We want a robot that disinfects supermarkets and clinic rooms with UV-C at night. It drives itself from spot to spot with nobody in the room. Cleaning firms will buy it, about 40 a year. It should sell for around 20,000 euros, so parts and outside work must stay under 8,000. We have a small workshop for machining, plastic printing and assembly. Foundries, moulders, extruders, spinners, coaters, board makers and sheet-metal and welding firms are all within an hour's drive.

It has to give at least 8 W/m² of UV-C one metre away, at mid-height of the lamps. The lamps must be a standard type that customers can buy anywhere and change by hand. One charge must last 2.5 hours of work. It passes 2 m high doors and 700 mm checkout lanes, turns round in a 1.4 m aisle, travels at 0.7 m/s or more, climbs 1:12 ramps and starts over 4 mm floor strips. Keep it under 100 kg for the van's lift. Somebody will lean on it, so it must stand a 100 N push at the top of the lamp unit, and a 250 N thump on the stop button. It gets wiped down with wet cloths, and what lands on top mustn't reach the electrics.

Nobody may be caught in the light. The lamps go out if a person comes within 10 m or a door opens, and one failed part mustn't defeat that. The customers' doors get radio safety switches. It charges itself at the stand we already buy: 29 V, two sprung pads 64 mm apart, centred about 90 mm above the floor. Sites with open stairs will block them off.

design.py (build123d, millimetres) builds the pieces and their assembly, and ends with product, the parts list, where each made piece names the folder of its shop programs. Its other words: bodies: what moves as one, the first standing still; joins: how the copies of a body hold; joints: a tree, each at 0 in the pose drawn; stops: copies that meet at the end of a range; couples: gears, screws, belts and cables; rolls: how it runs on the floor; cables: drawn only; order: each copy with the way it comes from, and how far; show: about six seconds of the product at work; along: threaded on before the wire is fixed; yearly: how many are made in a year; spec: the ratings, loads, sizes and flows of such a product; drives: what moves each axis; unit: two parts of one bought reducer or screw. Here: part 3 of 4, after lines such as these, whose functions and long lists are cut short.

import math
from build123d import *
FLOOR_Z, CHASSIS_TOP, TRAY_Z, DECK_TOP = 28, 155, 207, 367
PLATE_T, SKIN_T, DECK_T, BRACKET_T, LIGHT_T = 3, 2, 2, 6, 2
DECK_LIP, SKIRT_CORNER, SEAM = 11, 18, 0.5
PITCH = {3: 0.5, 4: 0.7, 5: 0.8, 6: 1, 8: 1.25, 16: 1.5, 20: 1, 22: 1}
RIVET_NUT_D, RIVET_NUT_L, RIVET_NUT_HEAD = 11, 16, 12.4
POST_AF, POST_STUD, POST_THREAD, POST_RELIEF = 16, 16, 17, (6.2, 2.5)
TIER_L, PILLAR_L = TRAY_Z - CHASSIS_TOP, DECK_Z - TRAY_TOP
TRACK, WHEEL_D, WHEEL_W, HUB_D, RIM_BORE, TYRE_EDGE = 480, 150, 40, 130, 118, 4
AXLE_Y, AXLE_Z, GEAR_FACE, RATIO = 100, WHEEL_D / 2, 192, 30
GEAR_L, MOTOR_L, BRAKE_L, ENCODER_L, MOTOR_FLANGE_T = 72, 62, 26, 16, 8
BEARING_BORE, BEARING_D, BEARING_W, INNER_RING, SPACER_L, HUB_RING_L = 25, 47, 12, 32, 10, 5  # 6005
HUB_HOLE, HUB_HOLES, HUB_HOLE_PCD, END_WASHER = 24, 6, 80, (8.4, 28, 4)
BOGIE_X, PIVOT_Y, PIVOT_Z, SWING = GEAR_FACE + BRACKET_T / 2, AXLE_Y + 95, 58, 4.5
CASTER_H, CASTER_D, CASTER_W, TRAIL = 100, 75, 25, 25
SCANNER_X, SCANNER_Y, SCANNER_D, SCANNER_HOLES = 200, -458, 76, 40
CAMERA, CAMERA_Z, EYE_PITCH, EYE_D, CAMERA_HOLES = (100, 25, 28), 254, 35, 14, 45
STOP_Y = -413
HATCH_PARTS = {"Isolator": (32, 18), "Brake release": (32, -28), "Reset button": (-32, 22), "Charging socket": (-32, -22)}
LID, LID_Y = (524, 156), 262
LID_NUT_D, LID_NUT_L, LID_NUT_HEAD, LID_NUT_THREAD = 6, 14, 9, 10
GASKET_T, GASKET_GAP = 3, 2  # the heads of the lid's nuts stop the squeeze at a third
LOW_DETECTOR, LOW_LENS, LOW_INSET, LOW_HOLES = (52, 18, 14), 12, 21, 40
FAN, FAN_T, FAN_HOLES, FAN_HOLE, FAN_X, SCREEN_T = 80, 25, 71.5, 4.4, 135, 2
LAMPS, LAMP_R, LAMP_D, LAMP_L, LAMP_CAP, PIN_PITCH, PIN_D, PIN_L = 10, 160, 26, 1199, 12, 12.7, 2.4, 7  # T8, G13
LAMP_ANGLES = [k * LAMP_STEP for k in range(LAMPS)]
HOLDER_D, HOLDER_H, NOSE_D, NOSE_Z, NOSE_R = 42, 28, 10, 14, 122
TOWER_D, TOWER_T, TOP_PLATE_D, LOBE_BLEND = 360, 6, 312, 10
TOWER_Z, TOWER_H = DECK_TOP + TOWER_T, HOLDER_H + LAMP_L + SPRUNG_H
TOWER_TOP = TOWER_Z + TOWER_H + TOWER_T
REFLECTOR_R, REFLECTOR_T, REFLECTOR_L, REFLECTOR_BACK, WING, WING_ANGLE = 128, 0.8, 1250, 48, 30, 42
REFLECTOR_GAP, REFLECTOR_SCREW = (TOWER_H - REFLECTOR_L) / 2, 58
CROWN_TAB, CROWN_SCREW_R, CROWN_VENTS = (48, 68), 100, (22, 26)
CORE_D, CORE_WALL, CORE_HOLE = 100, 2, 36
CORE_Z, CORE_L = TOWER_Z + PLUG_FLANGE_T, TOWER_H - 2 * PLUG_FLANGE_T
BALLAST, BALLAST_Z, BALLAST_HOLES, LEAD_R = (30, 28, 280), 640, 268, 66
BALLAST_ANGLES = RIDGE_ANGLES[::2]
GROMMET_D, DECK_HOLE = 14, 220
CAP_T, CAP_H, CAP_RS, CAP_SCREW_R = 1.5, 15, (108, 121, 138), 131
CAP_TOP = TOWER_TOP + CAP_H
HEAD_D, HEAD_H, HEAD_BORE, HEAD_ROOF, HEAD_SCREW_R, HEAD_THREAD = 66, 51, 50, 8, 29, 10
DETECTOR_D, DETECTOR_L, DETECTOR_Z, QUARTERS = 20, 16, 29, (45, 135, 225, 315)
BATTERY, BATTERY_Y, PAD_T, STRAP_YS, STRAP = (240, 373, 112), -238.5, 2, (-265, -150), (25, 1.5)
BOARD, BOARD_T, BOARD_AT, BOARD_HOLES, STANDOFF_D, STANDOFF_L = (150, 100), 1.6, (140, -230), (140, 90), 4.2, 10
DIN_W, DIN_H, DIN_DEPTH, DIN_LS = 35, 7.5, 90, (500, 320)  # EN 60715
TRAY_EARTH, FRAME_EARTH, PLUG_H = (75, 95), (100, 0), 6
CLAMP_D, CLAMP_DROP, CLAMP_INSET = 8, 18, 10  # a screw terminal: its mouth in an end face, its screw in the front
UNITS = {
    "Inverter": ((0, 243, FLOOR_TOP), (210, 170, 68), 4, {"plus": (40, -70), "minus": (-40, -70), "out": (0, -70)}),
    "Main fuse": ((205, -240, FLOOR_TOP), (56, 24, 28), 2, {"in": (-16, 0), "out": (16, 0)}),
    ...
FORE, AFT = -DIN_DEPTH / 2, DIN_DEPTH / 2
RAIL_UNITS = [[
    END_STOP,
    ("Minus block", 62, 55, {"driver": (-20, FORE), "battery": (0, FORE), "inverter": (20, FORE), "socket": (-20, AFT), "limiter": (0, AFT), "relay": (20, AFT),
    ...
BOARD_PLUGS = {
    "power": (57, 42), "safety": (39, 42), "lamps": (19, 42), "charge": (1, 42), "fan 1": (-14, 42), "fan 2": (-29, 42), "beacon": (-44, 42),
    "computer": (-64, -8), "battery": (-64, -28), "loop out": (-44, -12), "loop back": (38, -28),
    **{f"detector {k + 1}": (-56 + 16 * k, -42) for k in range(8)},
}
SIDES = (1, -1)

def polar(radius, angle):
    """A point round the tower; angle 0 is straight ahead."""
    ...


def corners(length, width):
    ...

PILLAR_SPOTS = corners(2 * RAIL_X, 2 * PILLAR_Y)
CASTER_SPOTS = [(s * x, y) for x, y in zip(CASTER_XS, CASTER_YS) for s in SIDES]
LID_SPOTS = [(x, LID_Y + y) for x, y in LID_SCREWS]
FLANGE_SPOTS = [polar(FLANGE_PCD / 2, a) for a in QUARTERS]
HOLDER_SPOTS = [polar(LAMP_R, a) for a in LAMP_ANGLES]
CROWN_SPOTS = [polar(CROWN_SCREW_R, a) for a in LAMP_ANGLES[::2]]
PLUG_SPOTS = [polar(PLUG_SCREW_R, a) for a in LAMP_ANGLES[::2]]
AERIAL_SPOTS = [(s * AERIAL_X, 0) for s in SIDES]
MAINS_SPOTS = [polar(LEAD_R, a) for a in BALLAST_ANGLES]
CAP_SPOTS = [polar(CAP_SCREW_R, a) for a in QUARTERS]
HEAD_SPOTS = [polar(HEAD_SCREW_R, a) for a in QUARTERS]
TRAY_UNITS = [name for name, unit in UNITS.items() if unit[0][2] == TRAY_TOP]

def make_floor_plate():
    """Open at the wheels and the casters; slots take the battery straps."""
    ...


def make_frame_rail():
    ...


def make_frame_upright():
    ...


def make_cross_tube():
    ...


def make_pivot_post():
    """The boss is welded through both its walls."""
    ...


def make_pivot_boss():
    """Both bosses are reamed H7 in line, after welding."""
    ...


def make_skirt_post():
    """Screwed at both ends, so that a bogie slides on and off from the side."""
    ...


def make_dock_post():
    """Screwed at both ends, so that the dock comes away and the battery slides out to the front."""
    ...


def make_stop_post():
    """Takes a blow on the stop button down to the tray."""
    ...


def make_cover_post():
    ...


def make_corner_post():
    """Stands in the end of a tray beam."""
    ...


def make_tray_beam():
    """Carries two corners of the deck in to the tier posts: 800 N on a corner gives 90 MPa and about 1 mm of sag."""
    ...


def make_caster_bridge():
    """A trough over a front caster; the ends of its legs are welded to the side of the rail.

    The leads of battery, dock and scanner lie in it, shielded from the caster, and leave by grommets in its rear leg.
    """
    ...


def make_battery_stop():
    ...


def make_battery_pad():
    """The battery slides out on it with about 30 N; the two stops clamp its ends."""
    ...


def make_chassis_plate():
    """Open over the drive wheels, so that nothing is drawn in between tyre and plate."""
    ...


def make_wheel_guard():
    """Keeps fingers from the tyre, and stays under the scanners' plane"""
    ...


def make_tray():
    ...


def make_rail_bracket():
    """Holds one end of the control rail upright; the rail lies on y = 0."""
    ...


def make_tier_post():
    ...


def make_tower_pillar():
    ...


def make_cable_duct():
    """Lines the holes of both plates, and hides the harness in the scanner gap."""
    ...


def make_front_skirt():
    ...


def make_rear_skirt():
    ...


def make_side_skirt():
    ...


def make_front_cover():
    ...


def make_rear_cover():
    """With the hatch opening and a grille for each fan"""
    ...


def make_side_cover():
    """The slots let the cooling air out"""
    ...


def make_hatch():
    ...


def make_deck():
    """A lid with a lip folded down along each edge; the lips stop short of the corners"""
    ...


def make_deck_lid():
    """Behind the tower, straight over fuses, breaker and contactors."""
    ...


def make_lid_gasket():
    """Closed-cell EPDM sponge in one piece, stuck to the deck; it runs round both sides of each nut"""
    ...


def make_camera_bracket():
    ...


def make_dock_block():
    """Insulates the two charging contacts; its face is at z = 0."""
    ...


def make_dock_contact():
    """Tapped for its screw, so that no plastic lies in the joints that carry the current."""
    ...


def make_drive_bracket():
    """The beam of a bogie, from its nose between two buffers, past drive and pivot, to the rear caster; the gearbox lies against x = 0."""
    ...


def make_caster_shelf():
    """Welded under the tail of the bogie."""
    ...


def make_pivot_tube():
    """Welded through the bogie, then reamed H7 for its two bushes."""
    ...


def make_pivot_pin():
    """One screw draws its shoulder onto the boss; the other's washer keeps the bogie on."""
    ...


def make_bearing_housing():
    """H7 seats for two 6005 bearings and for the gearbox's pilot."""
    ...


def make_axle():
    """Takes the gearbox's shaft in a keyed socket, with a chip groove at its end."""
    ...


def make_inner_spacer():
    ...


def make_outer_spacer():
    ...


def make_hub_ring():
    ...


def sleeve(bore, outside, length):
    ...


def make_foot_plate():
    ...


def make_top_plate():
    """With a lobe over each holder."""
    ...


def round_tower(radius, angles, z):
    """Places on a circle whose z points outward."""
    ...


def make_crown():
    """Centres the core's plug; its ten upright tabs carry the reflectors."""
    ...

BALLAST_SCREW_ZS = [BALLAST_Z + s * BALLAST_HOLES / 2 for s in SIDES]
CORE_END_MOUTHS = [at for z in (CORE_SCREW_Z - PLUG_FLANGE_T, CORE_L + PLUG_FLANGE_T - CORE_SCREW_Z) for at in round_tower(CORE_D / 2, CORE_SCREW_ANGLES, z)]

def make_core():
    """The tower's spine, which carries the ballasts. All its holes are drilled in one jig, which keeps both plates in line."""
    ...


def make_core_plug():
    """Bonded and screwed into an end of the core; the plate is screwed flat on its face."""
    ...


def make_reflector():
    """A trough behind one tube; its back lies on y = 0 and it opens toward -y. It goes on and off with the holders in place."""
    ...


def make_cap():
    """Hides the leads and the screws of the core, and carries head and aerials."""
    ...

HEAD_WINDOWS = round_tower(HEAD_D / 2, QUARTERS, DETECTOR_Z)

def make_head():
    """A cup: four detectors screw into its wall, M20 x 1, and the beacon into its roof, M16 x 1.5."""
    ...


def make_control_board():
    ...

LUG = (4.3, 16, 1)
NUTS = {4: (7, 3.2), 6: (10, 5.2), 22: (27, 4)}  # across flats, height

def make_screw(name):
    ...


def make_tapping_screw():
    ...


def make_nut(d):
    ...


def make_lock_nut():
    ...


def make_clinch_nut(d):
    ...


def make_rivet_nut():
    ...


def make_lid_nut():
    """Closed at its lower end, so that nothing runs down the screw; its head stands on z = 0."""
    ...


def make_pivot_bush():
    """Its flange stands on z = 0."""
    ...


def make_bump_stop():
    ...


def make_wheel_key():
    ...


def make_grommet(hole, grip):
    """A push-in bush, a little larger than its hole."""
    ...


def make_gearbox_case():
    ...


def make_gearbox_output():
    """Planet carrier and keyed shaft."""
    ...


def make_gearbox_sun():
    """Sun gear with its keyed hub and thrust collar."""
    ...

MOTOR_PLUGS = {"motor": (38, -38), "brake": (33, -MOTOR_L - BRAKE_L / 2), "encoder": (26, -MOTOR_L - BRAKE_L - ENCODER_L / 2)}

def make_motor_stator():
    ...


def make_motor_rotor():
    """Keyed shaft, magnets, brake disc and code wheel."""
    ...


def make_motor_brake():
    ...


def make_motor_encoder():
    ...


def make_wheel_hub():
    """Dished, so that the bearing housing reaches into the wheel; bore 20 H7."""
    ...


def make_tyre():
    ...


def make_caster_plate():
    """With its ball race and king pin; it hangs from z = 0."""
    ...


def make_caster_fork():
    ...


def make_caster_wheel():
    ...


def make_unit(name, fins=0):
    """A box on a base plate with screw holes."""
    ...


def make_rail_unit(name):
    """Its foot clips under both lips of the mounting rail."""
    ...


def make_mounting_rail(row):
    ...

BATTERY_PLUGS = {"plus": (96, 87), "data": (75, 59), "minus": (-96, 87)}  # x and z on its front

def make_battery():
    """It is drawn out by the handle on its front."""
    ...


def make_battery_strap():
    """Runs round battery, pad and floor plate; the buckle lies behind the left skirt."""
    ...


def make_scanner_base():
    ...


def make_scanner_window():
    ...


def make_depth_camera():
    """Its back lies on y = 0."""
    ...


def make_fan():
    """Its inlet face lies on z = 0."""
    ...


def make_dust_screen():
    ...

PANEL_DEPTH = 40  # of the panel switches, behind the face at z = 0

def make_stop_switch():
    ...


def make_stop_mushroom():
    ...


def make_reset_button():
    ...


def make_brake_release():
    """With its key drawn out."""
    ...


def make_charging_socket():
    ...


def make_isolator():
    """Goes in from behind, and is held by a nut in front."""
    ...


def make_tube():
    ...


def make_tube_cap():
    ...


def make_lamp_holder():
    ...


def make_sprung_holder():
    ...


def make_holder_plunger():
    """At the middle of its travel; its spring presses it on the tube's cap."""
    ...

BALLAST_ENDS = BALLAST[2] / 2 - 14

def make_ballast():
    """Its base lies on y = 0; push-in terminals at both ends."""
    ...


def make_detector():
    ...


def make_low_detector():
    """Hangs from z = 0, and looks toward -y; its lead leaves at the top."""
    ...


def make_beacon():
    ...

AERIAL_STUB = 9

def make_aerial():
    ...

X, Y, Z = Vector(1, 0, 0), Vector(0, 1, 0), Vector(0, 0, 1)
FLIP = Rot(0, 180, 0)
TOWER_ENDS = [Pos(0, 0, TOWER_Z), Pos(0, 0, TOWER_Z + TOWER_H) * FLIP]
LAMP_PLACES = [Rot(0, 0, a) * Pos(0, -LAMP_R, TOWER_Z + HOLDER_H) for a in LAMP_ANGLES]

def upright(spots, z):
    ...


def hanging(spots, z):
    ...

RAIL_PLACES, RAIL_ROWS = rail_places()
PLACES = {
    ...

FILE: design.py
    "Lid nut": upright(LID_SPOTS, DECK_TOP),
    "Lid gasket": [Pos(0, LID_Y, DECK_TOP)],
    "Deck lid": [Pos(0, LID_Y, DECK_TOP + GASKET_GAP)],
    "Lid screw": upright(LID_SPOTS, DECK_TOP + GASKET_GAP + DECK_T),
    **{name: [Pos(0, STOP_Y, DECK_TOP)] for name in ("Stop switch", "Stop mushroom")},
    "Foot plate": [Pos(0, 0, DECK_TOP)],
    "Foot screw": upright(PILLAR_SPOTS, TOWER_Z),
    "Top plate": [Pos(0, 0, TOWER_Z + TOWER_H)],
    "Grommet": upright(MAINS_SPOTS + AERIAL_SPOTS, TOWER_Z) + hanging(AERIAL_SPOTS, TOWER_Z + TOWER_H),
    "Core grommet": TOWER_ENDS,
    "Crown": TOWER_ENDS,
    "Crown screw": [end * at for end in TOWER_ENDS for at in upright(CROWN_SPOTS, LIGHT_T)],
    "Core": [Pos(0, 0, CORE_Z)],
    "Core plug": TOWER_ENDS,
    "Core screw": [Pos(0, 0, CORE_Z) * at for at in CORE_END_MOUTHS],
    "Plug screw": [end * at for end in TOWER_ENDS for at in hanging(PLUG_SPOTS, -TOWER_T)],
    "Ballast": [Rot(0, 0, a) * Pos(0, -CORE_D / 2, BALLAST_Z) for a in BALLAST_ANGLES],
    "Ballast screw": [at for z in BALLAST_SCREW_ZS for at in round_tower(CORE_D / 2 + 1, BALLAST_ANGLES, z)],
    "Reflector": [Rot(0, 0, a) * Pos(0, -REFLECTOR_R, TOWER_Z + REFLECTOR_GAP) for a in LAMP_ANGLES],
    "Reflector screw": [end * at for end in TOWER_ENDS for at in round_tower(REFLECTOR_R + REFLECTOR_T, LAMP_ANGLES, REFLECTOR_SCREW)],
    **{name: [Rot(0, 0, a) * TOWER_ENDS[end] * Pos(0, -LAMP_R, 0) for a in LAMP_ANGLES]
       for name, end in (("Lamp holder", 0), ("Sprung holder", 1), ("Holder plunger", 1))},
    "Holder screw": [end * at for end in TOWER_ENDS for at in hanging(HOLDER_SPOTS, -TOWER_T)],
    "Tube": LAMP_PLACES,
    "Tube cap": LAMP_PLACES + [at * Pos(0, 0, LAMP_L) * FLIP for at in LAMP_PLACES],
    "Cap": [Pos(0, 0, TOWER_TOP)],
    "Cap screw": upright(CAP_SPOTS, TOWER_TOP + CAP_T),
    "Head": [Pos(0, 0, CAP_TOP)],
    "Head screw": hanging(HEAD_SPOTS, CAP_TOP - CAP_T),
    "Detector": [Pos(0, 0, CAP_TOP) * at for at in HEAD_WINDOWS],
    "Beacon": [Pos(0, 0, CAP_TOP + HEAD_H)],
    "Aerial": upright(AERIAL_SPOTS, CAP_TOP),
    "Aerial nut": hanging(AERIAL_SPOTS, CAP_TOP - CAP_T),
}
SCREWS = {
    "Pivot screw": "ISO7380 M8x16", "Housing screw": "ISO4762 M5x20", "Motor screw": "ISO4762 M4x16", "Wheel screw": "ISO7380 M8x16",
    "Caster screw": "ISO7380 M6x12", "Guard screw": "ISO7380 M4x8", "Floor screw": "ISO7380 M5x8", "Contact screw": "ISO7380 M4x35",
    "Dock screw": "ISO7380 M5x20", "Chassis screw": "ISO7380 M5x8", "Scanner screw": "ISO7380 M3x8", "Tray screw": "ISO7380 M8x20",
    "Unit screw": "ISO7380 M4x8", "Earth screw": "ISO7380 M4x8", "Board screw": "ISO7380 M3x6", "Camera screw": "ISO7380 M3x6",
    "Post screw": "ISO7380 M5x8", "Skirt screw": "ISO7380 M5x8", "Cover screw": "ISO7380 M5x8", "Fan screw": "ISO7380 M4x35",
    "Hatch screw": "ISO7380 M4x8", "Deck screw": "ISO10642 M4x8", "Foot screw": "ISO7380 M8x20", "Crown screw": "ISO7380 M4x8",
    "Battery screw": "ISO7380 M6x12", "Holder screw": "ISO10642 M4x16", "Cap screw": "ISO7380 M4x8", "Head screw": "ISO7380 M4x10",
    "Beam screw": "ISO7380 M5x12", "Detector screw": "ISO7380 M3x8", "Lid screw": "ISO7380 M4x10", "Core screw": "ISO7380 M5x12",
    "Plug screw": "ISO10642 M6x20", "Rail screw": "ISO7380 M4x8",
}


def placed(name, piece):
    return [at * piece for at in PLACES[name]]


def screws(name):
    return placed(name, make_screw(SCREWS[name]))


if __name__ == "__main__":
    assembly = Compound(children=[
        *placed("Floor plate", make_floor_plate()),  # Floor plate
        *placed("Frame rail", make_frame_rail()),  # Frame rail
        *placed("Frame upright", make_frame_upright()),  # Frame upright
        *placed("Pivot post", make_pivot_post()),  # Pivot post
        *placed("Pivot boss", make_pivot_boss()),  # Pivot boss
        *placed("Cross tube", make_cross_tube()),  # Cross tube
        *placed("Skirt post", make_skirt_post()),  # Skirt post
        *placed("Dock post", make_dock_post()),  # Dock post
        *placed("Caster bridge", make_caster_bridge()),  # Caster bridge
        *placed("Bridge grommet", make_grommet(GROMMET_D, BRACKET_T)),  # Bridge grommet
        *placed("Battery stop", make_battery_stop()),  # Battery stop
        *placed("Rivet nut", make_rivet_nut()),  # Rivet nut
        *placed("Floor nut", make_clinch_nut(6)),  # Floor nut
        *placed("Unit nut", make_clinch_nut(5)),  # Unit nut
        *placed("Earth nut", make_clinch_nut(4)),  # Earth nut
        *screws("Battery screw"),  # Battery screw
        *placed("Drive bracket", make_drive_bracket()),  # Drive bracket
        *placed("Caster shelf", make_caster_shelf()),  # Caster shelf
        *placed("Pivot tube", make_pivot_tube()),  # Pivot tube
        *placed("Pivot bush", make_pivot_bush()),  # Pivot bush
        *placed("Pivot pin", make_pivot_pin()),  # Pivot pin
        *placed("Pivot washer", sleeve(*END_WASHER)),  # Pivot washer
        *screws("Pivot screw"),  # Pivot screw
        *placed("Bump stop", make_bump_stop()),  # Bump stop
        *placed("Bearing housing", make_bearing_housing()),  # Bearing housing
        *placed("Axle", make_axle()),  # Axle
        *placed("Gearbox case", make_gearbox_case()),  # Gearbox case
        *placed("Gearbox output", make_gearbox_output()),  # Gearbox output
        *placed("Gearbox sun", make_gearbox_sun()),  # Gearbox sun
        *placed("Motor stator", make_motor_stator()),  # Motor stator
        *placed("Motor rotor", make_motor_rotor()),  # Motor rotor
        *placed("Motor brake", make_motor_brake()),  # Motor brake
        *placed("Motor encoder", make_motor_encoder()),  # Motor encoder
        *placed("Bearing outer ring", sleeve(INNER_RING + 0.1, BEARING_D, BEARING_W)),  # Bearing outer ring
        *placed("Bearing inner ring", sleeve(BEARING_BORE, INNER_RING, BEARING_W)),  # Bearing inner ring
        *placed("Inner spacer", make_inner_spacer()),  # Inner spacer
        *placed("Outer spacer", make_outer_spacer()),  # Outer spacer
        *placed("Wheel hub", make_wheel_hub()),  # Wheel hub
        *placed("Tyre", make_tyre()),  # Tyre
        *placed("Hub ring", make_hub_ring()),  # Hub ring
        *placed("Wheel key", make_wheel_key()),  # Wheel key
        *placed("Wheel washer", sleeve(*END_WASHER)),  # Wheel washer
        *screws("Wheel screw"),  # Wheel screw
        *screws("Housing screw"),  # Housing screw
        *screws("Motor screw"),  # Motor screw
        *placed("Caster plate", make_caster_plate()),  # Caster plate
        *placed("Caster fork", make_caster_fork()),  # Caster fork
        *placed("Caster wheel", make_caster_wheel()),  # Caster wheel
        *screws("Caster screw"),  # Caster screw
        *placed("Battery pad", make_battery_pad()),  # Battery pad
        *placed("Battery", make_battery()),  # Battery
        *placed("Battery strap", make_battery_strap()),  # Battery strap
        *placed("Inverter", make_unit("Inverter", fins=12)),  # Inverter
        *placed("Main fuse", make_unit("Main fuse")),  # Main fuse
        *placed("Computer", make_unit("Computer", fins=10)),  # Computer
        *placed("Motor driver", make_unit("Motor driver", fins=6)),  # Motor driver
        *placed("Router", make_unit("Router")),  # Router
        *placed("Inertial sensor", make_unit("Inertial sensor")),  # Inertial sensor
        *placed("Tower socket", make_unit("Tower socket")),  # Tower socket
        *screws("Floor screw"),  # Floor screw
        *placed("Dock block", make_dock_block()),  # Dock block
        *placed("Dock contact", make_dock_contact()),  # Dock contact
        *screws("Contact screw"),  # Contact screw
        *placed("Contact nut", make_nut(4)),  # Contact nut
        *placed("Contact lug", sleeve(*LUG)),  # Contact lug
        *placed("Lock nut", make_lock_nut()),  # Lock nut
        *screws("Dock screw"),  # Dock screw
        *placed("Chassis plate", make_chassis_plate()),  # Chassis plate
        *screws("Chassis screw"),  # Chassis screw
        *placed("Wheel guard", make_wheel_guard()),  # Wheel guard
        *placed("Guard nut", make_clinch_nut(4)),  # Guard nut
        *screws("Guard screw"),  # Guard screw
        *placed("Scanner base", make_scanner_base()),  # Scanner base
        *placed("Scanner window", make_scanner_window()),  # Scanner window
        *screws("Scanner screw"),  # Scanner screw
        *placed("Scanner grommet", make_grommet(GROMMET_D, PLATE_T)),  # Scanner grommet
        *placed("Tier post", make_tier_post()),  # Tier post
        *placed("Cable duct", make_cable_duct()),  # Cable duct
        *placed("Tray", make_tray()),  # Tray
        *placed("Tray nut", make_clinch_nut(4)),  # Tray nut
        *screws("Tray screw"),  # Tray screw
        *placed("Tray beam", make_tray_beam()),  # Tray beam
        *placed("Low detector", make_low_detector()),  # Low detector
        *screws("Detector screw"),  # Detector screw
        *placed("Detector grommet", make_grommet(GROMMET_D, PLATE_T)),  # Detector grommet
        *screws("Unit screw"),  # Unit screw
        *placed("Earth lug", sleeve(*LUG)),  # Earth lug
        *screws("Earth screw"),  # Earth screw
        *placed("Standoff", sleeve(3, STANDOFF_D, STANDOFF_L)),  # Standoff
        *placed("Control board", make_control_board()),  # Control board
        *screws("Board screw"),  # Board screw
        *placed("Mounting rail", make_mounting_rail(0)),  # Mounting rail
        *placed("Side rail", make_mounting_rail(1)),  # Side rail
        *placed("Rail bracket", make_rail_bracket()),  # Rail bracket
        *screws("Rail screw"),  # Rail screw
        *placed("End stop", make_rail_unit("End stop")),  # End stop
        *placed("Minus block", make_rail_unit("Minus block")),  # Minus block
        *placed("Battery fuses", make_rail_unit("Battery fuses")),  # Battery fuses
        *placed("Load fuses", make_rail_unit("Load fuses")),  # Load fuses
        *placed("Contactor", make_rail_unit("Contactor")),  # Contactor
        *placed("Inrush limiter", make_rail_unit("Inrush limiter")),  # Inrush limiter
        *placed("Brake relay", make_rail_unit("Brake relay")),  # Brake relay
        *placed("Control fuses", make_rail_unit("Control fuses")),  # Control fuses
        *placed("Charge relay", make_rail_unit("Charge relay")),  # Charge relay
        *placed("Charge diode", make_rail_unit("Charge diode")),  # Charge diode
        *placed("Safety relay", make_rail_unit("Safety relay")),  # Safety relay
        *placed("Lamp relay", make_rail_unit("Lamp relay")),  # Lamp relay
        *placed("Door receiver", make_rail_unit("Door receiver")),  # Door receiver
        *placed("Converter 24 V", make_rail_unit("Converter 24 V")),  # Converter 24 V
        *placed("Converter 12 V", make_rail_unit("Converter 12 V")),  # Converter 12 V
        *placed("Converter 5 V", make_rail_unit("Converter 5 V")),  # Converter 5 V
        *placed("Leakage breaker", make_rail_unit("Leakage breaker")),  # Leakage breaker
        *placed("Earth block", make_rail_unit("Earth block")),  # Earth block
        *placed("Lamp contactor", make_rail_unit("Lamp contactor")),  # Lamp contactor
        *placed("Camera bracket", make_camera_bracket()),  # Camera bracket
        *placed("Depth camera", make_depth_camera()),  # Depth camera
        *screws("Camera screw"),  # Camera screw
        *placed("Cover post", make_cover_post()),  # Cover post
        *screws("Post screw"),  # Post screw
        *placed("Corner post", make_corner_post()),  # Corner post
        *screws("Beam screw"),  # Beam screw
        *placed("Stop post", make_stop_post()),  # Stop post
        *placed("Tower pillar", make_tower_pillar()),  # Tower pillar
        *placed("Front skirt", make_front_skirt()),  # Front skirt
        *placed("Rear skirt", make_rear_skirt()),  # Rear skirt
        *placed("Front cover", make_front_cover()),  # Front cover
        *placed("Rear cover", make_rear_cover()),  # Rear cover
        *placed("Side skirt", make_side_skirt()),  # Side skirt
        *placed("Side cover", make_side_cover()),  # Side cover
        *screws("Skirt screw"),  # Skirt screw
        *screws("Cover screw"),  # Cover screw
        *placed("Dust screen", make_dust_screen()),  # Dust screen
        *placed("Fan", make_fan()),  # Fan
        *screws("Fan screw"),  # Fan screw
        *placed("Fan nut", make_lock_nut()),  # Fan nut
        *placed("Hatch", make_hatch()),  # Hatch
        *placed("Hatch nut", make_clinch_nut(4)),  # Hatch nut
        *screws("Hatch screw"),  # Hatch screw
        *placed("Isolator", make_isolator()),  # Isolator
        *placed("Brake release", make_brake_release()),  # Brake release
        *placed("Reset button", make_reset_button()),  # Reset button
        *placed("Charging socket", make_charging_socket()),  # Charging socket
        *placed("Panel nut", make_nut(22)),  # Panel nut
        *placed("Deck", make_deck()),  # Deck
        *screws("Deck screw"),  # Deck screw
        *placed("Deck lid", make_deck_lid()),  # Deck lid
        *placed("Lid gasket", make_lid_gasket()),  # Lid gasket
        *placed("Lid nut", make_lid_nut()),  # Lid nut
        *screws("Lid screw"),  # Lid screw
        *placed("Stop switch", make_stop_switch()),  # Stop switch
        *placed("Stop mushroom", make_stop_mushroom()),  # Stop mushroom
        *placed("Foot plate", make_foot_plate()),  # Foot plate
        *screws("Foot screw"),  # Foot screw
        *placed("Top plate", make_top_plate()),  # Top plate
        *placed("Grommet", make_grommet(GROMMET_D, TOWER_T)),  # Grommet
        *placed("Core grommet", make_grommet(CORE_HOLE, TOWER_T)),  # Core grommet

        *placed("Crown", make_crown()),  # Crown
        *screws("Crown screw"),  # Crown screw
        *placed("Core", make_core()),  # Core
        *placed("Core plug", make_core_plug()),  # Core plug
        *screws("Core screw"),  # Core screw
        *screws("Plug screw"),  # Plug screw
        *placed("Ballast", make_ballast()),  # Ballast
        *placed("Ballast screw", make_tapping_screw()),  # Ballast screw
        *placed("Reflector", make_reflector()),  # Reflector
        *placed("Reflector screw", make_tapping_screw()),  # Reflector screw
        *placed("Lamp holder", make_lamp_holder()),  # Lamp holder
        *placed("Sprung holder", make_sprung_holder()),  # Sprung holder
        *placed("Holder plunger", make_holder_plunger()),  # Holder plunger
        *screws("Holder screw"),  # Holder screw
        *placed("Tube", make_tube()),  # Tube
        *placed("Tube cap", make_tube_cap()),  # Tube cap
        *placed("Cap", make_cap()),  # Cap
        *screws("Cap screw"),  # Cap screw
        *placed("Head", make_head()),  # Head
        *screws("Head screw"),  # Head screw
        *placed("Detector", make_detector()),  # Detector
        *placed("Beacon", make_beacon()),  # Beacon
        *placed("Aerial", make_aerial()),  # Aerial
        *placed("Aerial nut", make_nut(6)),  # Aerial nut
    ])

# ================================================================ Product
YEARLY, RATED_TORQUE, PEAK_TORQUE = 40, 8, 16
BLACK, GLOSS = "#101014 paint", "#08080a paint"


def copies(name, *numbers):
    return [f"{name}-{k}" for k in numbers or range(1, len(PLACES[name]) + 1)]


def share(name, k, of):
    """The k-th of equal shares of a piece's copies."""
    size = len(PLACES[name]) // of
    return copies(name)[k * size:(k + 1) * size]


def place_of(copy):
    name, _, number = copy.rpartition("-")
    return PLACES[name][int(number) - 1]


def thread(d, start, end, male=False):
    return {"male": male, "d": d, "pitch": PITCH[d], "from": list(start), "to": list(end)}


def tapped(d, spots, z0, z1):
    return [thread(d, (x, y, z0), (x, y, z1)) for x, y in spots]


def made(name, material, finish, **more):
    return {name: {"folder": name.lower().replace(" ", "_"), "material": material, "finish": finish, **more}}


def bought(names, what, finish, grams, **more):
    return {name: {"bought": what, "finish": finish, "grams": grams, **more} for name in names.split(", ")}


def post_threads(length):
    return [thread(8, (0, 0, -POST_RELIEF[1]), (0, 0, -POST_STUD), male=True), thread(8, (0, 0, length), (0, 0, length - POST_THREAD))]


S235, DC01, FREE_CUTTING, ALU_SHEET, ALU_T6 = "mild steel S235", "steel DC01", "free-cutting steel 11SMnPb30", "aluminium 5052-H32", "aluminium 6061-T6"
GEARBOX = "planetary gearbox 30:1, two stages, 60 mm flange, 25 N m, with lip seal"
WHEEL = "drive wheel 150 x 40, rubber on an aluminium centre, bore 20 H7 with keyway, 150 kg"
MOTOR = "brushless servo motor 24 V 100 W 3000 rpm 0.32 N m, with 0.5 N m spring-applied brake and 1000-line encoder"
CASTER = "swivel plate caster 75 x 25, polyurethane, ball races, 150 kg"
SCANNER = "360 degree laser scanner 24 V 3 W, 12 m, six protective fields chosen by four select inputs, two switching outputs"
SPRUNG_HOLDER = "G13 lamp holder with a sprung plunger, 8 mm travel, 8 N, twist lock with contact clip, 250 V 2 A"
TUBE_LAMP = "germicidal UV-C lamp T8 G13 36 W"
STOP = "emergency stop switch 22 mm, two opening contacts, 24 V"
BARREL = [thread(22, (0, 0, 0), (0, 0, -14), male=True)]

PIECES = {
    **{k: v for name in ("Floor plate", "Frame rail", "Frame upright", "Pivot post", "Pivot boss", "Cross tube", "Skirt post", "Caster bridge", "Dock post")
       for k, v in made(name, S235, BLACK).items()},
    **{k: v for name in ("Front skirt", "Rear skirt", "Side skirt") for k, v in made(name, DC01, BLACK).items()},  # their weight is ballast
    **{k: v for name in ("Front cover", "Rear cover", "Side cover", "Hatch", "Wheel guard")
       for k, v in made(name, ALU_SHEET, BLACK).items()},
    **made("Deck", ALU_SHEET, GLOSS),
    **made("Deck lid", ALU_SHEET, GLOSS),
    **made("Lid gasket", "foam", "black rubber"),
    **made("Chassis plate", ALU_SHEET, BLACK),
    **made("Tray", ALU_SHEET, "aluminium"),
    **made("Tray beam", ALU_SHEET, "aluminium"),
    **{k: v for name in ("Cover post", "Corner post", "Stop post", "Battery stop", "Rail bracket") for k, v in made(name, S235, "zinc steel").items()},
    **made("Camera bracket", DC01, "zinc steel"),
    **made("Tier post", FREE_CUTTING, "blackened steel", threads=post_threads(TIER_L)),
    **made("Tower pillar", FREE_CUTTING, "zinc steel", threads=post_threads(PILLAR_L)),
    **made("Cable duct", "acetal (POM)", "black plastic"),
    **made("Battery pad", "acetal (POM)", "black plastic"),
    **made("Dock block", "acetal (POM)", "black plastic"),
    **made("Dock contact", "brass C360", "nickel"),
    **{k: v for name in ("Drive bracket", "Caster shelf", "Pivot tube") for k, v in made(name, S235, "zinc steel").items()},
    **made("Pivot pin", "stainless steel 17-4 PH", "stainless steel"),
    **made("Bearing housing", ALU_T6, "aluminium"),
    **made("Axle", "steel C45", "blackened steel"),
    **{k: v for name in ("Inner spacer", "Outer spacer", "Hub ring") for k, v in made(name, FREE_CUTTING, "blackened steel").items()},
    **made("Foot plate", ALU_T6, BLACK),
    **made("Top plate", ALU_T6, BLACK),
    **made("Crown", DC01, "zinc steel"),
    **made("Core", "aluminium 6063-T6", "aluminium"),
    **made("Core plug", ALU_T6, "aluminium"),
    **made("Reflector", ALU_SHEET, "polished aluminium"),
    **made("Cap", ALU_SHEET, BLACK),
    **made("Head", ALU_T6, BLACK),
    **made("Control board", "FR4", "green plastic"),
    **{name: {"bought": size} for name, size in SCREWS.items()},
    **{name: {"bought": SCREWS[name], "finish": "stainless steel"} for name in ("Dock screw", "Earth screw")},
    **{name: {"bought": SCREWS[name], "finish": "blackened steel"}
       for name in ("Skirt screw", "Cover screw", "Chassis screw", "Deck screw", "Hatch screw", "Fan screw", "Foot screw", "Cap screw", "Lid screw", "Guard screw")},
    "Contact screw": {"bought": SCREWS["Contact screw"], "finish": "nickel", "material": "brass"},
    "Contact nut": {"bought": "ISO4032 M4", "finish": "brass", "material": "brass"},
    "Reflector screw": {"bought": "TAPPING 3.5x9.5", "finish": "stainless steel"},
    **{name: {"bought": size} for name, size in {
        "Floor nut": "CLINCH M6", "Unit nut": "CLINCH M5", "Earth nut": "CLINCH M4", "Lock nut": "ISO10511 M4", "Fan nut": "ISO10511 M4",
        "Tray nut": "CLINCH M4", "Hatch nut": "CLINCH M4", "Guard nut": "CLINCH M4", "Standoff": f"STANDOFF M3x{STANDOFF_L}",
        "Aerial nut": "ISO4032 M6", "Ballast screw": "TAPPING 3.5x9.5", "Bearing outer ring": "BEARING 6005", "Bearing inner ring": "BEARING 6005"}.items()},
    **bought("Rivet nut", "countersunk rivet nut M8", "zinc steel", 5, threads=tapped(8, [(0, 0)], 0, -RIVET_NUT_L)),
    **bought("Lid nut", "closed-end sealing rivet nut M4 with a 2 mm spacer head", "zinc steel", 3,
             threads=tapped(4, [(0, 0)], GASKET_GAP, GASKET_GAP - LID_NUT_THREAD)),
    **bought("Wheel key", "parallel key DIN 6885 A 6 x 6 x 14", "steel", 4),
    **bought("Wheel washer, Pivot washer", "heavy washer 8.4 x 28 x 4", "zinc steel", 18),
    **bought("Panel nut", "panel nut M22 x 1", "zinc steel", 6, threads=tapped(22, [(0, 0)], 0, NUTS[22][1])),
    **bought("Earth lug, Contact lug", "ring terminal M4 with toothed washer", "brass", 2),
    **bought("Bump stop", "self-adhesive rubber buffer 20 x 6", "black rubber", 2, material="rubber"),
    **bought("Pivot bush", "flanged plain bush 20 x 23 x 21.5, steel-backed PTFE, self-lubricating", "bronze", 20),
    **bought("Wheel hub", WHEEL, "aluminium", 690),
    **bought("Tyre", WHEEL, "dark grey rubber", 190, material="rubber"),
    **bought("Grommet, Scanner grommet, Detector grommet, Bridge grommet", "cable grommet for a 14 mm hole", "black rubber", 1, material="silicone"),
    **bought("Core grommet", "cable grommet for a 36 mm hole", "black rubber", 3, material="silicone"),
    **bought("Gearbox case", GEARBOX, "dark grey paint", 750, threads=tapped(5, FLANGE_SPOTS, 0, -10) + tapped(4, FLANGE_SPOTS, -GEAR_L, 10 - GEAR_L)),
    **bought("Gearbox output", GEARBOX, "steel", 290),
    **bought("Gearbox sun", GEARBOX, "steel", 60),
    **bought("Motor stator", MOTOR, "black paint", 620),
    **bought("Motor rotor", MOTOR, "steel", 260),
    **bought("Motor brake", MOTOR, "zinc steel", 280),
    **bought("Motor encoder", MOTOR, "red plastic", 40),
    **bought("Caster plate, Caster fork", CASTER, "zinc steel", 170),
    **bought("Caster wheel", CASTER, "grey rubber", 110),
    **bought("Battery", "LiFePO4 battery 25.6 V 70 Ah with protection board, thermistor and pull handle", "blue plastic", 15700),
    **bought("Battery strap", "webbing strap 25 mm with cam buckle", "grey fabric", 60, material="fabric", flexible=True),
    **bought("Main fuse", "bolt-down fuse 60 A 32 V in a covered holder", "red plastic", 60),
    **bought("Inverter", "sine inverter 24 V to 230 V 800 W, with its own fan", "aluminium", 2300),
    **bought("Computer", "fanless navigation computer 5 V 15 W", "dark grey paint", 700),
    **bought("Motor driver", "two-channel servo driver 24 V, 2 x 15 A peak, with brake outputs, safe torque off and both encoders looped through", "dark grey paint", 450),
    **bought("Router", "wireless router 12 V 4 W", "grey paint", 220),
    **bought("Inertial sensor", "inertial sensor 5 V, USB", "orange plastic", 25),
    **bought("Tower socket", "five-way keyed mains socket block 230 V 16 A", "white plastic", 70),
    **bought("Mounting rail", f"top-hat rail EN 60715 35 x 7.5, {DIN_LS[0]} long", "zinc steel", 165),
    **bought("Side rail", f"top-hat rail EN 60715 35 x 7.5, {DIN_LS[1]} long", "zinc steel", 105),
    **bought("End stop", "rail end clip", "grey plastic", 10),
    **bought("Minus block", "rail clip terminal block 80 A", "blue plastic", 120),
    **bought("Load fuses", "rail clip fuse block, 40 A and 20 A", "grey plastic", 110),
    **bought("Battery fuses", "rail clip fuse block 80 A, with ways of 25 A and 2 A", "grey plastic", 110),
    **bought("Control fuses", "rail clip fuse block 80 A, with ways of 2 A, 3 A and 3 A", "grey plastic", 130),
    **bought("Contactor", "rail clip contactor 63 A with mirror contact, coil 24 V 3 W", "white plastic", 260),
    **bought("Inrush limiter", "rail clip inrush limiter 24 V 63 A, 4.7 ohm, bridged once the load is charged", "dark grey plastic", 170),
    **bought("Brake relay", "rail clip relay with two change-over contacts 6 A, coil 20 to 30 V 1 W", "white plastic", 70),
    **bought("Charge relay", "rail clip charge relay 32 A, two separate inputs, coil 20 to 30 V 1 W from either input to its minus terminal, stop input 12 V 1 W",
             "white plastic", 90),
    **bought("Charge diode", "rail clip ideal diode 40 V 40 A", "dark grey plastic", 110),
    **bought("Safety relay", "rail clip configurable safety relay 24 V 6 W, eight two-channel inputs, speed and direction monitor for two encoders, "
             "two pairs of outputs, four field select outputs, contactor monitoring, dry signalling contact", "yellow plastic", 380),
    **bought("Lamp relay", "rail clip safety relay 12 V 2 W, two-channel input with cross-fault and discrepancy check, monitored start, "
             "contactor monitoring, dry signalling contact", "yellow plastic", 180),
    **bought("Door receiver", "rail clip safety radio receiver 12 V 2 W for door switches and a start button, two contacts that close only when the button "
             "is pressed with all doors shut, and open with a door or a lost link", "yellow plastic", 140),
    **bought("Converter 24 V", "rail clip converter 18 to 36 V to 24 V, 1.25 A", "dark grey plastic", 120),
    **bought("Converter 12 V", "rail clip converter 24 V to 12 V, 2.5 A, common minus", "dark grey plastic", 120),
    **bought("Converter 5 V", "rail clip converter 24 V to 5 V, 6 A", "dark grey plastic", 120),
    **bought("Leakage breaker", "rail clip leakage breaker 230 V 4 A 30 mA", "white plastic", 190),
    **bought("Earth block", "rail clip earth terminal block, four ways", "green plastic", 30),
    **bought("Lamp contactor", "rail clip contactor, two poles 230 V 16 A, with mirror contact, coil 12 V 2 W", "white plastic", 110),
    **bought("Scanner base", SCANNER, "black plastic", 140, threads=tapped(3, corners(SCANNER_HOLES, SCANNER_HOLES), 0, 7)),
    **bought("Scanner window", SCANNER, "#050508 plastic", 50),
    **bought("Depth camera", "depth camera 5 V 2 W, USB", "black plastic", 90,
             threads=[thread(3, (s * CAMERA_HOLES / 2, 0, 0), (s * CAMERA_HOLES / 2, -6, 0)) for s in SIDES]),
    **bought("Fan", "fan 80 x 25, 12 V 1.5 W, three-pin plug", "black plastic", 80),
    **bought("Dust screen", "dust screen, 80 mm", "black plastic", 8),
    **bought("Isolator", "battery isolator switch 100 A 32 V", "red plastic", 110, threads=[thread(22, (0, 0, -SKIN_T), (0, 0, 7 - SKIN_T), male=True)]),
    **bought("Reset button", "push button 22 mm, 24 V", "blue plastic", 30, threads=BARREL),
    **bought("Brake release", "key switch 22 mm, 24 V, one closing and two opening contacts", "black plastic", 45, threads=BARREL),
    **bought("Charging socket", "keyed charging socket 29 V 20 A", "black plastic", 35, threads=BARREL),
    **bought("Stop switch", STOP, "#c8b030 plastic", 45, threads=BARREL),
    **bought("Stop mushroom", STOP, "#a01018 plastic", 10),
    **bought("Tube", TUBE_LAMP, "#d2f8ff plastic", 160, material="glass"),
    **bought("Tube cap", TUBE_LAMP, "aluminium", 6),
    **bought("Lamp holder", "G13 lamp holder, twist lock with contact clip, 250 V 2 A", "#b8bcc4 plastic", 35, threads=tapped(4, [(0, 0)], 0, 12)),
    **bought("Sprung holder", SPRUNG_HOLDER, "#b8bcc4 plastic", 28, threads=tapped(4, [(0, 0)], 0, 12)),
    **bought("Holder plunger", SPRUNG_HOLDER, "#b8bcc4 plastic", 9),
    **bought("Ballast", "electronic ballast 230 V for two 36 W tubes, 6 W loss", "white paint", 220),
    **bought("Low detector", "passive infrared detector 12 V, 12 m, 150 degrees, two contacts closed while it sees nobody", "#202024 plastic", 20,
             threads=tapped(3, [(s * LOW_HOLES / 2, 0) for s in SIDES], 0, -7)),
    **bought("Detector", "passive infrared detector 12 V, 12 m, 100 degrees, two contacts closed while it sees nobody", "#202024 plastic", 10,
             threads=[thread(DETECTOR_D, (0, 0, 0), (0, 0, -DETECTOR_L), male=True)]),
    **bought("Beacon", "LED beacon 12 V 1 W", "#a01030 plastic", 45, threads=[thread(16, (0, 0, 0), (0, 0, -HEAD_ROOF), male=True)]),
    **bought("Aerial", "bulkhead aerial 2.4 and 5 GHz", "black plastic", 25, threads=[thread(6, (0, 0, 0), (0, 0, -AERIAL_STUB), male=True)]),
}

# ---------------------------------------------------------------- Links and axes
HANDS = ("left", "right")
CASTERS = [f"{end} {hand}" for end in ("front", "rear") for hand in HANDS]
WHEEL_PIECES = ("Axle", "Gearbox output", "Bearing inner ring", "Inner spacer", "Hub ring", "Wheel key", "Wheel hub", "Tyre", "Wheel washer", "Wheel screw")
BOGIE_PIECES = ("Drive bracket", "Caster shelf", "Pivot tube", "Pivot bush", "Bearing housing", "Bearing outer ring", "Outer spacer", "Housing screw",
                "Gearbox case", "Motor stator", "Motor brake", "Motor encoder", "Motor screw")
BODIES, JOINTS = {"chassis": copies("Floor plate")}, []


def joint(name, kind, on, members, at, axis, **more):
    BODIES[name] = members
    JOINTS.append({"name": name, "type": kind, "on": on, "moves": name, "at": list(at), "axis": list(axis), **more})


for k, (hand, s) in enumerate(zip(HANDS, SIDES)):
    bogie = [c for name in BOGIE_PIECES for c in share(name, k, 2)] + share("Caster plate", 2 + k, 4) + share("Caster screw", 2 + k, 4)
    joint(f"{hand} bogie", "hinge", "chassis", bogie, (s * BOGIE_X, PIVOT_Y, PIVOT_Z), X, range=[-SWING, SWING])
    joint(f"{hand} wheel", "hinge", f"{hand} bogie", [c for name in WHEEL_PIECES for c in share(name, k, 2)], (s * TRACK / 2, AXLE_Y, AXLE_Z), X)
    joint(f"{hand} rotor", "hinge", f"{hand} bogie", share("Motor rotor", k, 2) + share("Gearbox sun", k, 2), (s * (GEAR_FACE - GEAR_L), AXLE_Y, AXLE_Z), X)
for k, (caster, (x, y)) in enumerate(zip(CASTERS, CASTER_SPOTS)):
    joint(f"{caster} swivel", "hinge", "chassis" if k < 2 else f"{HANDS[k % 2]} bogie", share("Caster fork", k, 4), (x, y, CASTER_H - 10), Z)
    joint(f"{caster} roller", "hinge", f"{caster} swivel", share("Caster wheel", k, 4), (x, y + TRAIL, CASTER_D / 2), X)


def pairs(first, second, how):
    """Joins each copy of first to the copy of second that it belongs to."""
    firsts, seconds = (copies(n) if isinstance(n, str) else n for n in (first, second))
    return [[c, seconds[k * len(seconds) // len(firsts)], how] for k, c in enumerate(firsts)]


JOINS = [
    # The frame is MIG welded in a jig, and coated as one; so is each bogie.
    *[j for name in ("Frame upright", "Pivot post") for j in pairs(name, "Floor plate", "weld")],
    *[j for name in ("Frame upright", "Pivot post", "Caster bridge") for j in pairs(name, "Frame rail", "weld")],
    *pairs("Pivot boss", "Pivot post", "weld"),
    *[j for name in ("Pivot tube", "Caster shelf") for j in pairs(name, "Drive bracket", "weld")],
    *[[tube, rail, "weld"] for tube in copies("Cross tube") for rail in copies("Frame rail")],
    *pairs("Rivet nut", "Frame rail", "crimp"),  # the bulge that setting raises inside the tube isn't drawn
    # Clinch nuts and standoffs hold by their knurl and undercut; they are drawn plain
    *[j for name in ("Floor nut", "Unit nut", "Earth nut") for j in pairs(name, "Floor plate", "press")],
    *pairs("Tray nut", "Tray", "press"),
    *pairs("Standoff", "Tray", "press"),
    *pairs("Hatch nut", "Rear cover", "press"),
    *pairs("Lid nut", "Deck", "crimp"),
    *pairs("Lid gasket", "Deck", "glue"),
    *pairs("Guard nut", "Chassis plate", "press"),
    *pairs("Bearing inner ring", "Axle", "press"),
    *pairs("Pivot bush", "Pivot tube", "press"),
    *pairs("Bump stop", copies("Floor plate") + copies("Chassis plate"), "glue"),
    *pairs("Core plug", "Core", "glue"),  # epoxy takes up the play of the raw bore
    *pairs("Battery strap", "Battery", "tie"),  # drawn tight by its cam buckle
    *[[unit, rail, "clamp"] for row, rail in zip(RAIL_ROWS, copies("Mounting rail") + copies("Side rail")) for unit in row],
    *pairs("Bridge grommet", "Caster bridge", "press"),
    *pairs("Detector grommet", "Tray", "press"),
    *pairs("Scanner grommet", "Chassis plate", "press"),
    *pairs(copies("Grommet")[:-2] + copies("Core grommet", 1), "Foot plate", "press"),
    *pairs(copies("Grommet")[-2:] + copies("Core grommet", 2), "Top plate", "press"),
    # The holders' spring contacts grip the pins after a quarter turn
    *pairs("Tube cap", copies("Lamp holder") + copies("Holder plunger"), "clamp"),
]


# ---------------------------------------------------------------- Order of assembly
# The screws of pivots, drives, casters, posts and tower go in with medium thread locker.
def put(what, way=Z, travel=40, **more):
    return [{"put": copies(what) if isinstance(what, str) else what, "from": list(way), "travel": travel, **more}]


def along_axis(what, travel=30):
    """Each copy comes in along its own axis; those that point the same way share a step."""
    ways = {}
    for copy in copies(what) if isinstance(what, str) else what:
        ways.setdefault(tuple(round(v, 5) + 0 for v in place_of(copy).z_axis.direction), []).append(copy)
    return [step for way, some in ways.items() for step in put(some, way, travel)]


def group(name, steps, way, travel):
    return [{"group": name, "steps": steps}, *put([f"@{name}"], way, travel)]


def outward(angle):
    return (*polar(1, angle), 0)


def pivot_steps(k, end):
    """The washer and screw at the inner (0) or outer (1) end of a pivot pin."""
    return along_axis(copies("Pivot washer", 2 * k + end + 1), 10) + along_axis(copies("Pivot screw", 2 * k + end + 1), 25)


def bogie_steps(k):
    out = X * SIDES[k]
    own = lambda *names: [c for name in names for c in share(name, k, 2)]
    bearings = list(zip(own("Bearing outer ring"), own("Bearing inner ring")))
    beam = put(own("Drive bracket")) + put(own("Pivot tube"), out, 50) + put(own("Caster shelf"), -Z) + along_axis(own("Pivot bush"))
    return [*put(own("Pivot pin"), out), *pivot_steps(k, 0), *group(f"{HANDS[k]} drive", [
        *put(own("Bearing housing")), *put(list(bearings[1]), -out), *put(own("Outer spacer", "Inner spacer"), -out), *put(list(bearings[0]), -out),
        *put(own("Axle"), -out, 70), *group(f"{HANDS[k]} beam", beam, -out, 15), *put(own("Gearbox case", "Gearbox output", "Gearbox sun"), -out, 50),
        *put(own("Housing screw"), out, 50), *put(own("Motor stator", "Motor rotor", "Motor brake", "Motor encoder"), -out), *put(own("Motor screw"), -out, 80),
        *put(own("Hub ring"), out), *put(own("Wheel key"), Z, 10), *put(own("Wheel hub", "Tyre"), out, 45),
        *put(own("Wheel washer"), out, 10), *put(own("Wheel screw"), out, 25)], out, 290), *pivot_steps(k, 1)]


def caster_steps(k):
    return put([f"Caster {part}-{k + 1}" for part in ("plate", "fork", "wheel")], -Z, 80)


def earth_steps(number):
    return along_axis(copies("Earth lug", number)) + along_axis(copies("Earth screw", number))


def rail_steps(rail, row, along):
    """The units also snap on and off from the front"""
    return put(rail) + [step for unit in RAIL_ROWS[row] for step in put([unit], along, DIN_LS[row])]


def cover_steps(copy, way):
    """A cover drops clear of the deck's lip and then comes away, with deck and tower in place."""
    return [{"put": [copy], "path": [[0, 0, -DECK_LIP - 1], list(way)]}]


def lamp_steps(k):
    at = [*HOLDER_SPOTS[k], TOWER_Z]
    return put(copies("Tube", k + 1) + copies("Tube cap", k + 1, k + 1 + LAMPS), outward(LAMP_ANGLES[k]), 45, turn={"at": at, "axis": list(Z), "angle": 90})


TRAY_STEPS = [
    *put("Tray"), *along_axis("Tray nut", 10), *put("Standoff", -Z, 15), *put("Detector grommet"), *put("Low detector", -Z), *along_axis("Detector screw"),
    *put("Cover post"), *along_axis(copies("Post screw")[:4], 15), *put("Tray beam"), *put("Corner post"), *along_axis("Beam screw", 15), *put("Stop post"),
    *group("power rail", rail_steps("Mounting rail", 0, X), Z, 160),
    *group("control rail", rail_steps("Side rail", 1, Y) + put("Rail bracket", -X) + along_axis("Rail screw"), Z, 160),
    *put([f"{name}-1" for name in TRAY_UNITS]),
    *group("camera", put("Camera bracket") + put("Depth camera", -Y) + along_axis("Camera screw", 15), Z, 60),
    *along_axis("Unit screw"), *earth_steps(1), *put("Control board"), *along_axis("Board screw"),
]
DOCK_STEPS = [
    *put("Dock block"), *put("Dock contact", -Y), *[step for name in ("Contact screw", "Contact nut", "Contact lug", "Lock nut") for step in along_axis(name)],
    *put("Dock post", Y), *along_axis("Dock screw"),
]
HATCH_STEPS = [*put("Hatch"), *put("Isolator", -Y), *put([f"{name}-1" for name in list(HATCH_PARTS)[1:]], Y, 50), *along_axis(copies("Panel nut")[:-1], 45)]
HEAD_STEPS = [
    *put("Cap"), *put("Head"), *along_axis("Head screw"), *along_axis("Detector", 20), *put("Beacon"), *put("Aerial"), *along_axis("Aerial nut"),
]
CORE_STEPS = [
    *put("Core"), *put(copies("Core plug", 1), -Z), *put(copies("Core plug", 2), Z), *along_axis("Core screw"),
    *[step for c, a in zip(copies("Ballast"), BALLAST_ANGLES) for step in put([c], outward(a))], *along_axis("Ballast screw"),
]
# The tower is wired, and screwed to the pillars, while it is still open; the reflectors close it last.
# Its foot plate is bedded on a bead of silicone outside all holes, which isn't drawn
TOWER_STEPS = [
    *put("Foot plate"), *earth_steps(3), *put(copies("Crown", 1)), *along_axis(share("Crown screw", 0, 2)), *put(copies("Grommet")[:-2] + copies("Core grommet", 1)),
    *group("core", CORE_STEPS, Z, 80), *along_axis(share("Plug screw", 0, 2)),
    *group("top", [*put("Top plate"), *put(copies("Crown", 2), -Z), *along_axis(share("Crown screw", 1, 2)),
                   *put(copies("Grommet")[-2:] + copies("Core grommet", 2), -Z)], Z, 80), *along_axis(share("Plug screw", 1, 2)),
    *[step for k, a in enumerate(LAMP_ANGLES) for names in (["Lamp holder"], ["Sprung holder", "Holder plunger"])
      for step in put([f"{name}-{k + 1}" for name in names], outward(a), 65)], *along_axis("Holder screw"),
    *group("head", HEAD_STEPS, Z, 30), *along_axis("Cap screw"),
]
ORDER = [
    *put("Floor plate"), *along_axis(copies("Floor nut") + copies("Unit nut") + copies("Earth nut"), 10),
    *put("Frame upright"), *put("Pivot post"), *along_axis("Pivot boss", 40), *put("Frame rail"), *put("Cross tube"), *put("Caster bridge", Z, 60),
    *put("Rivet nut"), *along_axis("Bridge grommet", 12), *put("Battery pad", Z, 130),
    *put(copies("Battery stop", 1)), *along_axis(share("Battery screw", 0, 2)), *earth_steps(2),
    *put(share("Bump stop", 0, 2)), *bogie_steps(0), *bogie_steps(1), *[step for k in range(len(CASTERS)) for step in caster_steps(k)], *along_axis("Caster screw", 15),
    *put("Skirt post", Z, 130), *along_axis(copies("Post screw")[4:-1], 15),
    *put("Battery", -Y, 475), {"put": copies("Battery strap"), "in_place": "tied"},
    *put(copies("Battery stop", 2), -Y, 100), *along_axis(share("Battery screw", 1, 2)),
    *put(copies("Inverter") + copies("Main fuse"), Z, 130), *put("Floor screw", Z, 130),
    *group("dock", DOCK_STEPS, -Y, 60), *along_axis(copies("Post screw")[-1:], 15),
    *group("chassis plate", [*put("Chassis plate"), *along_axis("Guard nut", 10), *put("Wheel guard"), *along_axis("Guard screw"),
                             *put(share("Bump stop", 1, 2), -Z), *along_axis("Scanner grommet"),
                             *[step for k in (1, 2) for step in put(copies("Scanner base", k) + copies("Scanner window", k))], *along_axis("Scanner screw")], Z, 30),
    *along_axis("Chassis screw"), *put("Tier post"), *put("Cable duct"),
    *group("tray", TRAY_STEPS, Z, 30), *along_axis("Tray screw"), *put("Tower pillar"),
    *group("deck", put("Deck") + along_axis("Lid nut", 20) + put("Lid gasket"), Z, 40), *along_axis("Deck screw"),
    *put(copies("Stop switch") + copies("Stop mushroom"), Z, 50), *along_axis(copies("Panel nut")[-1:], 45),
    *group("tower", TOWER_STEPS, Z, 30), *along_axis("Foot screw"),
    *[step for k, a in enumerate(LAMP_ANGLES) for step in put(copies("Reflector", k + 1), outward(a), 70)], *along_axis("Reflector screw", 60),
    *put("Front skirt", -Y, 255), *put("Rear skirt", Y, 110), *[step for c, s in zip(copies("Side skirt"), SIDES) for step in put([c], X * s, 50)],
    *along_axis("Skirt screw"), *cover_steps("Front cover-1", -255 * Y),
    {"group": "rear cover", "steps": [*put("Rear cover"), *along_axis("Hatch nut", 10), *put("Dust screen", -Y), *put("Fan", -Y), *along_axis("Fan screw", 40),
                                      *along_axis("Fan nut", 10), *group("hatch", HATCH_STEPS, Y, 50), *along_axis("Hatch screw")]},
    *cover_steps("@rear cover", 110 * Y), *[step for c, s in zip(copies("Side cover"), SIDES) for step in cover_steps(c, 50 * s * X)], *along_axis("Cover screw"),
    *put("Deck lid"), *along_axis("Lid screw"), *[step for k in range(LAMPS) for step in lamp_steps(k)],
]

# ---------------------------------------------------------------- Harness
# Red, black and green leads are single cores; every other cable holds all the cores of its unit in one sheath, the aerials' as coax.
# They are drawn apart; in the robot they are tied in bundles to adhesive bases every 150 mm
HARNESS_BEND = 3.1  # radius, in cable diameters
RED, DARK, GREY, BLUE, WHITE, ORANGE, GREEN = "red rubber", "black rubber", "grey rubber", "blue rubber", "white rubber", "orange rubber", "green rubber"


def terminals():
    """Where each plug and terminal lies, by "copy terminal"."""
    local = {name: {t: (*spot, unit[1][2] + PLUG_H) for t, spot in unit[3].items()} for name, unit in UNITS.items()}
    local |= {name: {t: (x, y, height + (-CLAMP_DROP if y in (FORE, AFT) else PLUG_H)) for t, (x, y) in spots.items()}
              for row in RAIL_UNITS for name, _, height, spots in row}
    local |= {f"Motor {part}": {"plug": (height, 0, z)} for part, (height, z) in zip(("stator", "brake", "encoder"), MOTOR_PLUGS.values())}
    local |= {
        "Control board": {t: (*spot, BOARD_T) for t, spot in BOARD_PLUGS.items()},
        "Battery": {t: (x, -BATTERY[1] / 2 - PLUG_H, z) for t, (x, z) in BATTERY_PLUGS.items()},
        "Isolator": {"in": (-12, 0, -PANEL_DEPTH), "out": (12, 0, -PANEL_DEPTH)},
        "Charging socket": {"plus": (-5, 0, -PANEL_DEPTH), "minus": (5, 0, -PANEL_DEPTH)},
        "Brake release": {"brakes": (-5, 0, -PANEL_DEPTH), "stop": (5, 0, -PANEL_DEPTH)},
        "Scanner base": {"data": (-2.5, -1.5, 0), "field": (2.5, -1.5, 0), "select": (0, 2.5, 0)},
        "Ballast": {f"{end} {k}": (9 * k, CORE_D / 2 - LEAD_R, s * BALLAST_ENDS) for end, s in (("top", 1), ("bottom", -1)) for k in (-1, 0, 1)},
        **{name: {"plug": spot} for name, spot in {
            "Reset button": (0, 0, -PANEL_DEPTH), "Stop switch": (0, 0, -PANEL_DEPTH), "Fan": (0, 0, -FAN_T), "Low detector": (0, 0, 0),
            "Depth camera": (-30, -CAMERA[1] / 2, CAMERA[2] / 2 + PLUG_H), "Contact lug": (6.2, 0, LUG[2]), "Earth lug": (6.2, 0, LUG[2]), "Aerial": (0, 0, -AERIAL_STUB),
            "Beacon": (0, 0, -HEAD_ROOF), "Detector": (0, 0, -DETECTOR_L),
            "Lamp holder": (0, LAMP_R - NOSE_R, NOSE_Z), "Sprung holder": (0, LAMP_R - NOSE_R, NOSE_Z)}.items()},
    }
    return {f"{copy} {t}": (place_of(copy) * Pos(spot)).position for name, spots in local.items() for copy in copies(name) for t, spot in spots.items()}


TERMINALS = terminals()


def way_of(start, end, moves):
    """The corners of a cable. "z320" runs to that height, "x12,y20" to that spot, and a bare "x" until the end's own x."""
    points, end = [TERMINALS[start]], TERMINALS[end]
    for move in moves.split():
        spot = list(points[-1])
        for word in move.split(","):
            axis = "xyz".index(word[0])
            spot[axis] = float(word[1:]) if word[1:] else tuple(end)[axis]
        points.append(Vector(spot))
    return points + [end]


def cable(points, d, finish, body="chassis"):
    """Straight runs with a round bend at each corner. One that starts on a bogie leaves it in a free loop."""
    ways = [(b - a).normalized() for a, b in zip(points, points[1:])]
    spots = [(points[0], ways[0])]
    for corner, before, after in zip(points[1:], ways, ways[1:]):
        back = HARNESS_BEND * d * math.tan(math.radians(before.get_angle(after)) / 2)
        spots += [(corner - before * back, before), (corner + after * back, after)]
    way = [[body if k < 2 else "chassis", list(at), list(heading)] for k, (at, heading) in enumerate(spots + [(points[-1], ways[-1])])]
    return {"d": d, "finish": finish, "through": way if body == "chassis" else way[:2] + way[4:]}


def body_of(terminal):
    return next((body for body, members in BODIES.items() if terminal.rpartition(" ")[0] in members), "chassis")


def lamp_leads():
    """Two cores from each end of a ballast to the holders of the two tubes beside it."""
    for k in range(LAMPS):
        ballast, side = k // 2 + 1, k % 2 * 2 - 1
        for end, holder in (("bottom", "Lamp holder"), ("top", "Sprung holder")):
            start, nose = TERMINALS[f"Ballast-{ballast} {end} {side}"], TERMINALS[f"{holder}-{k + 1} plug"]
            yield cable([start, Vector(start.X, start.Y, nose.Z), Vector(*polar(CROWN_SCREW_R, LAMP_ANGLES[k]), nose.Z), nose], 4, WHITE)


# From, to, diameter, colour, way
WIRES = [
    # Battery and switched power
    ("Battery-1 plus", "Main fuse-1 in", 7, RED, "y-457 x230 y-413,z133 y-284 z88 x140 y x"),
    ("Main fuse-1 out", "Battery fuses-1 in", 7, RED, "z120 x156 y12 x12 z y140 x"),
    ("Battery fuses-1 isolator", "Isolator-1 in", 7, RED, "y316 x z"),
    ("Isolator-1 out", "Control fuses-1 in", 7, RED, "y316 x-96 z x"),
    ("Battery-1 minus", "Minus block-1 battery", 7, DARK, "y-457 x-230 y-413,z133 y-20 z88 x-32 z x-140 y88 x"),
    ("Control fuses-1 drives", "Contactor-1 fore", 7, RED, "y176 x"),
    ("Contactor-1 aft", "Contactor-2 aft", 7, RED, "y316 x"),
    ("Contactor-2 fore", "Inrush limiter-1 in", 7, RED, "y176 x"),
    ("Inrush limiter-1 out", "Load fuses-1 in", 7, RED, "y316 x"),
    ("Minus block-1 limiter", "Inrush limiter-1 minus", 3, DARK, "y308 z300 x64 y x"),
    ("Inverter-1 plus", "Load fuses-1 inverter", 7, RED, "z144 y36 x-4 z y104 x"),
    ("Inverter-1 minus", "Minus block-1 inverter", 7, DARK, "z144 y28 x4 z y132 x"),
    # Lamps and earth
    ("Inverter-1 out", "Leakage breaker-1 in", 7, WHITE, "z128 y20 z316 y176 x z"),
    ("Leakage breaker-1 out", "Lamp contactor-1 in", 7, WHITE, "y324 z304 x128 z x"),
    ("Lamp contactor-1 out", "Lamp contactor-2 in", 7, WHITE, "y176 z296 x260 y316 z x"),
    ("Lamp contactor-2 out", "Tower socket-1 in", 7, WHITE, "y168 z312 x y"),
    ("Ballast-1 bottom 0", "Tower socket-1 out 3", 5, WHITE, "z320 x52 y x"),
    ("Ballast-2 bottom 0", "Tower socket-1 out 1", 5, WHITE, "z304 x y"),
    ("Ballast-3 bottom 0", "Tower socket-1 out 2", 5, WHITE, "z320 x52 y-56 x y"),
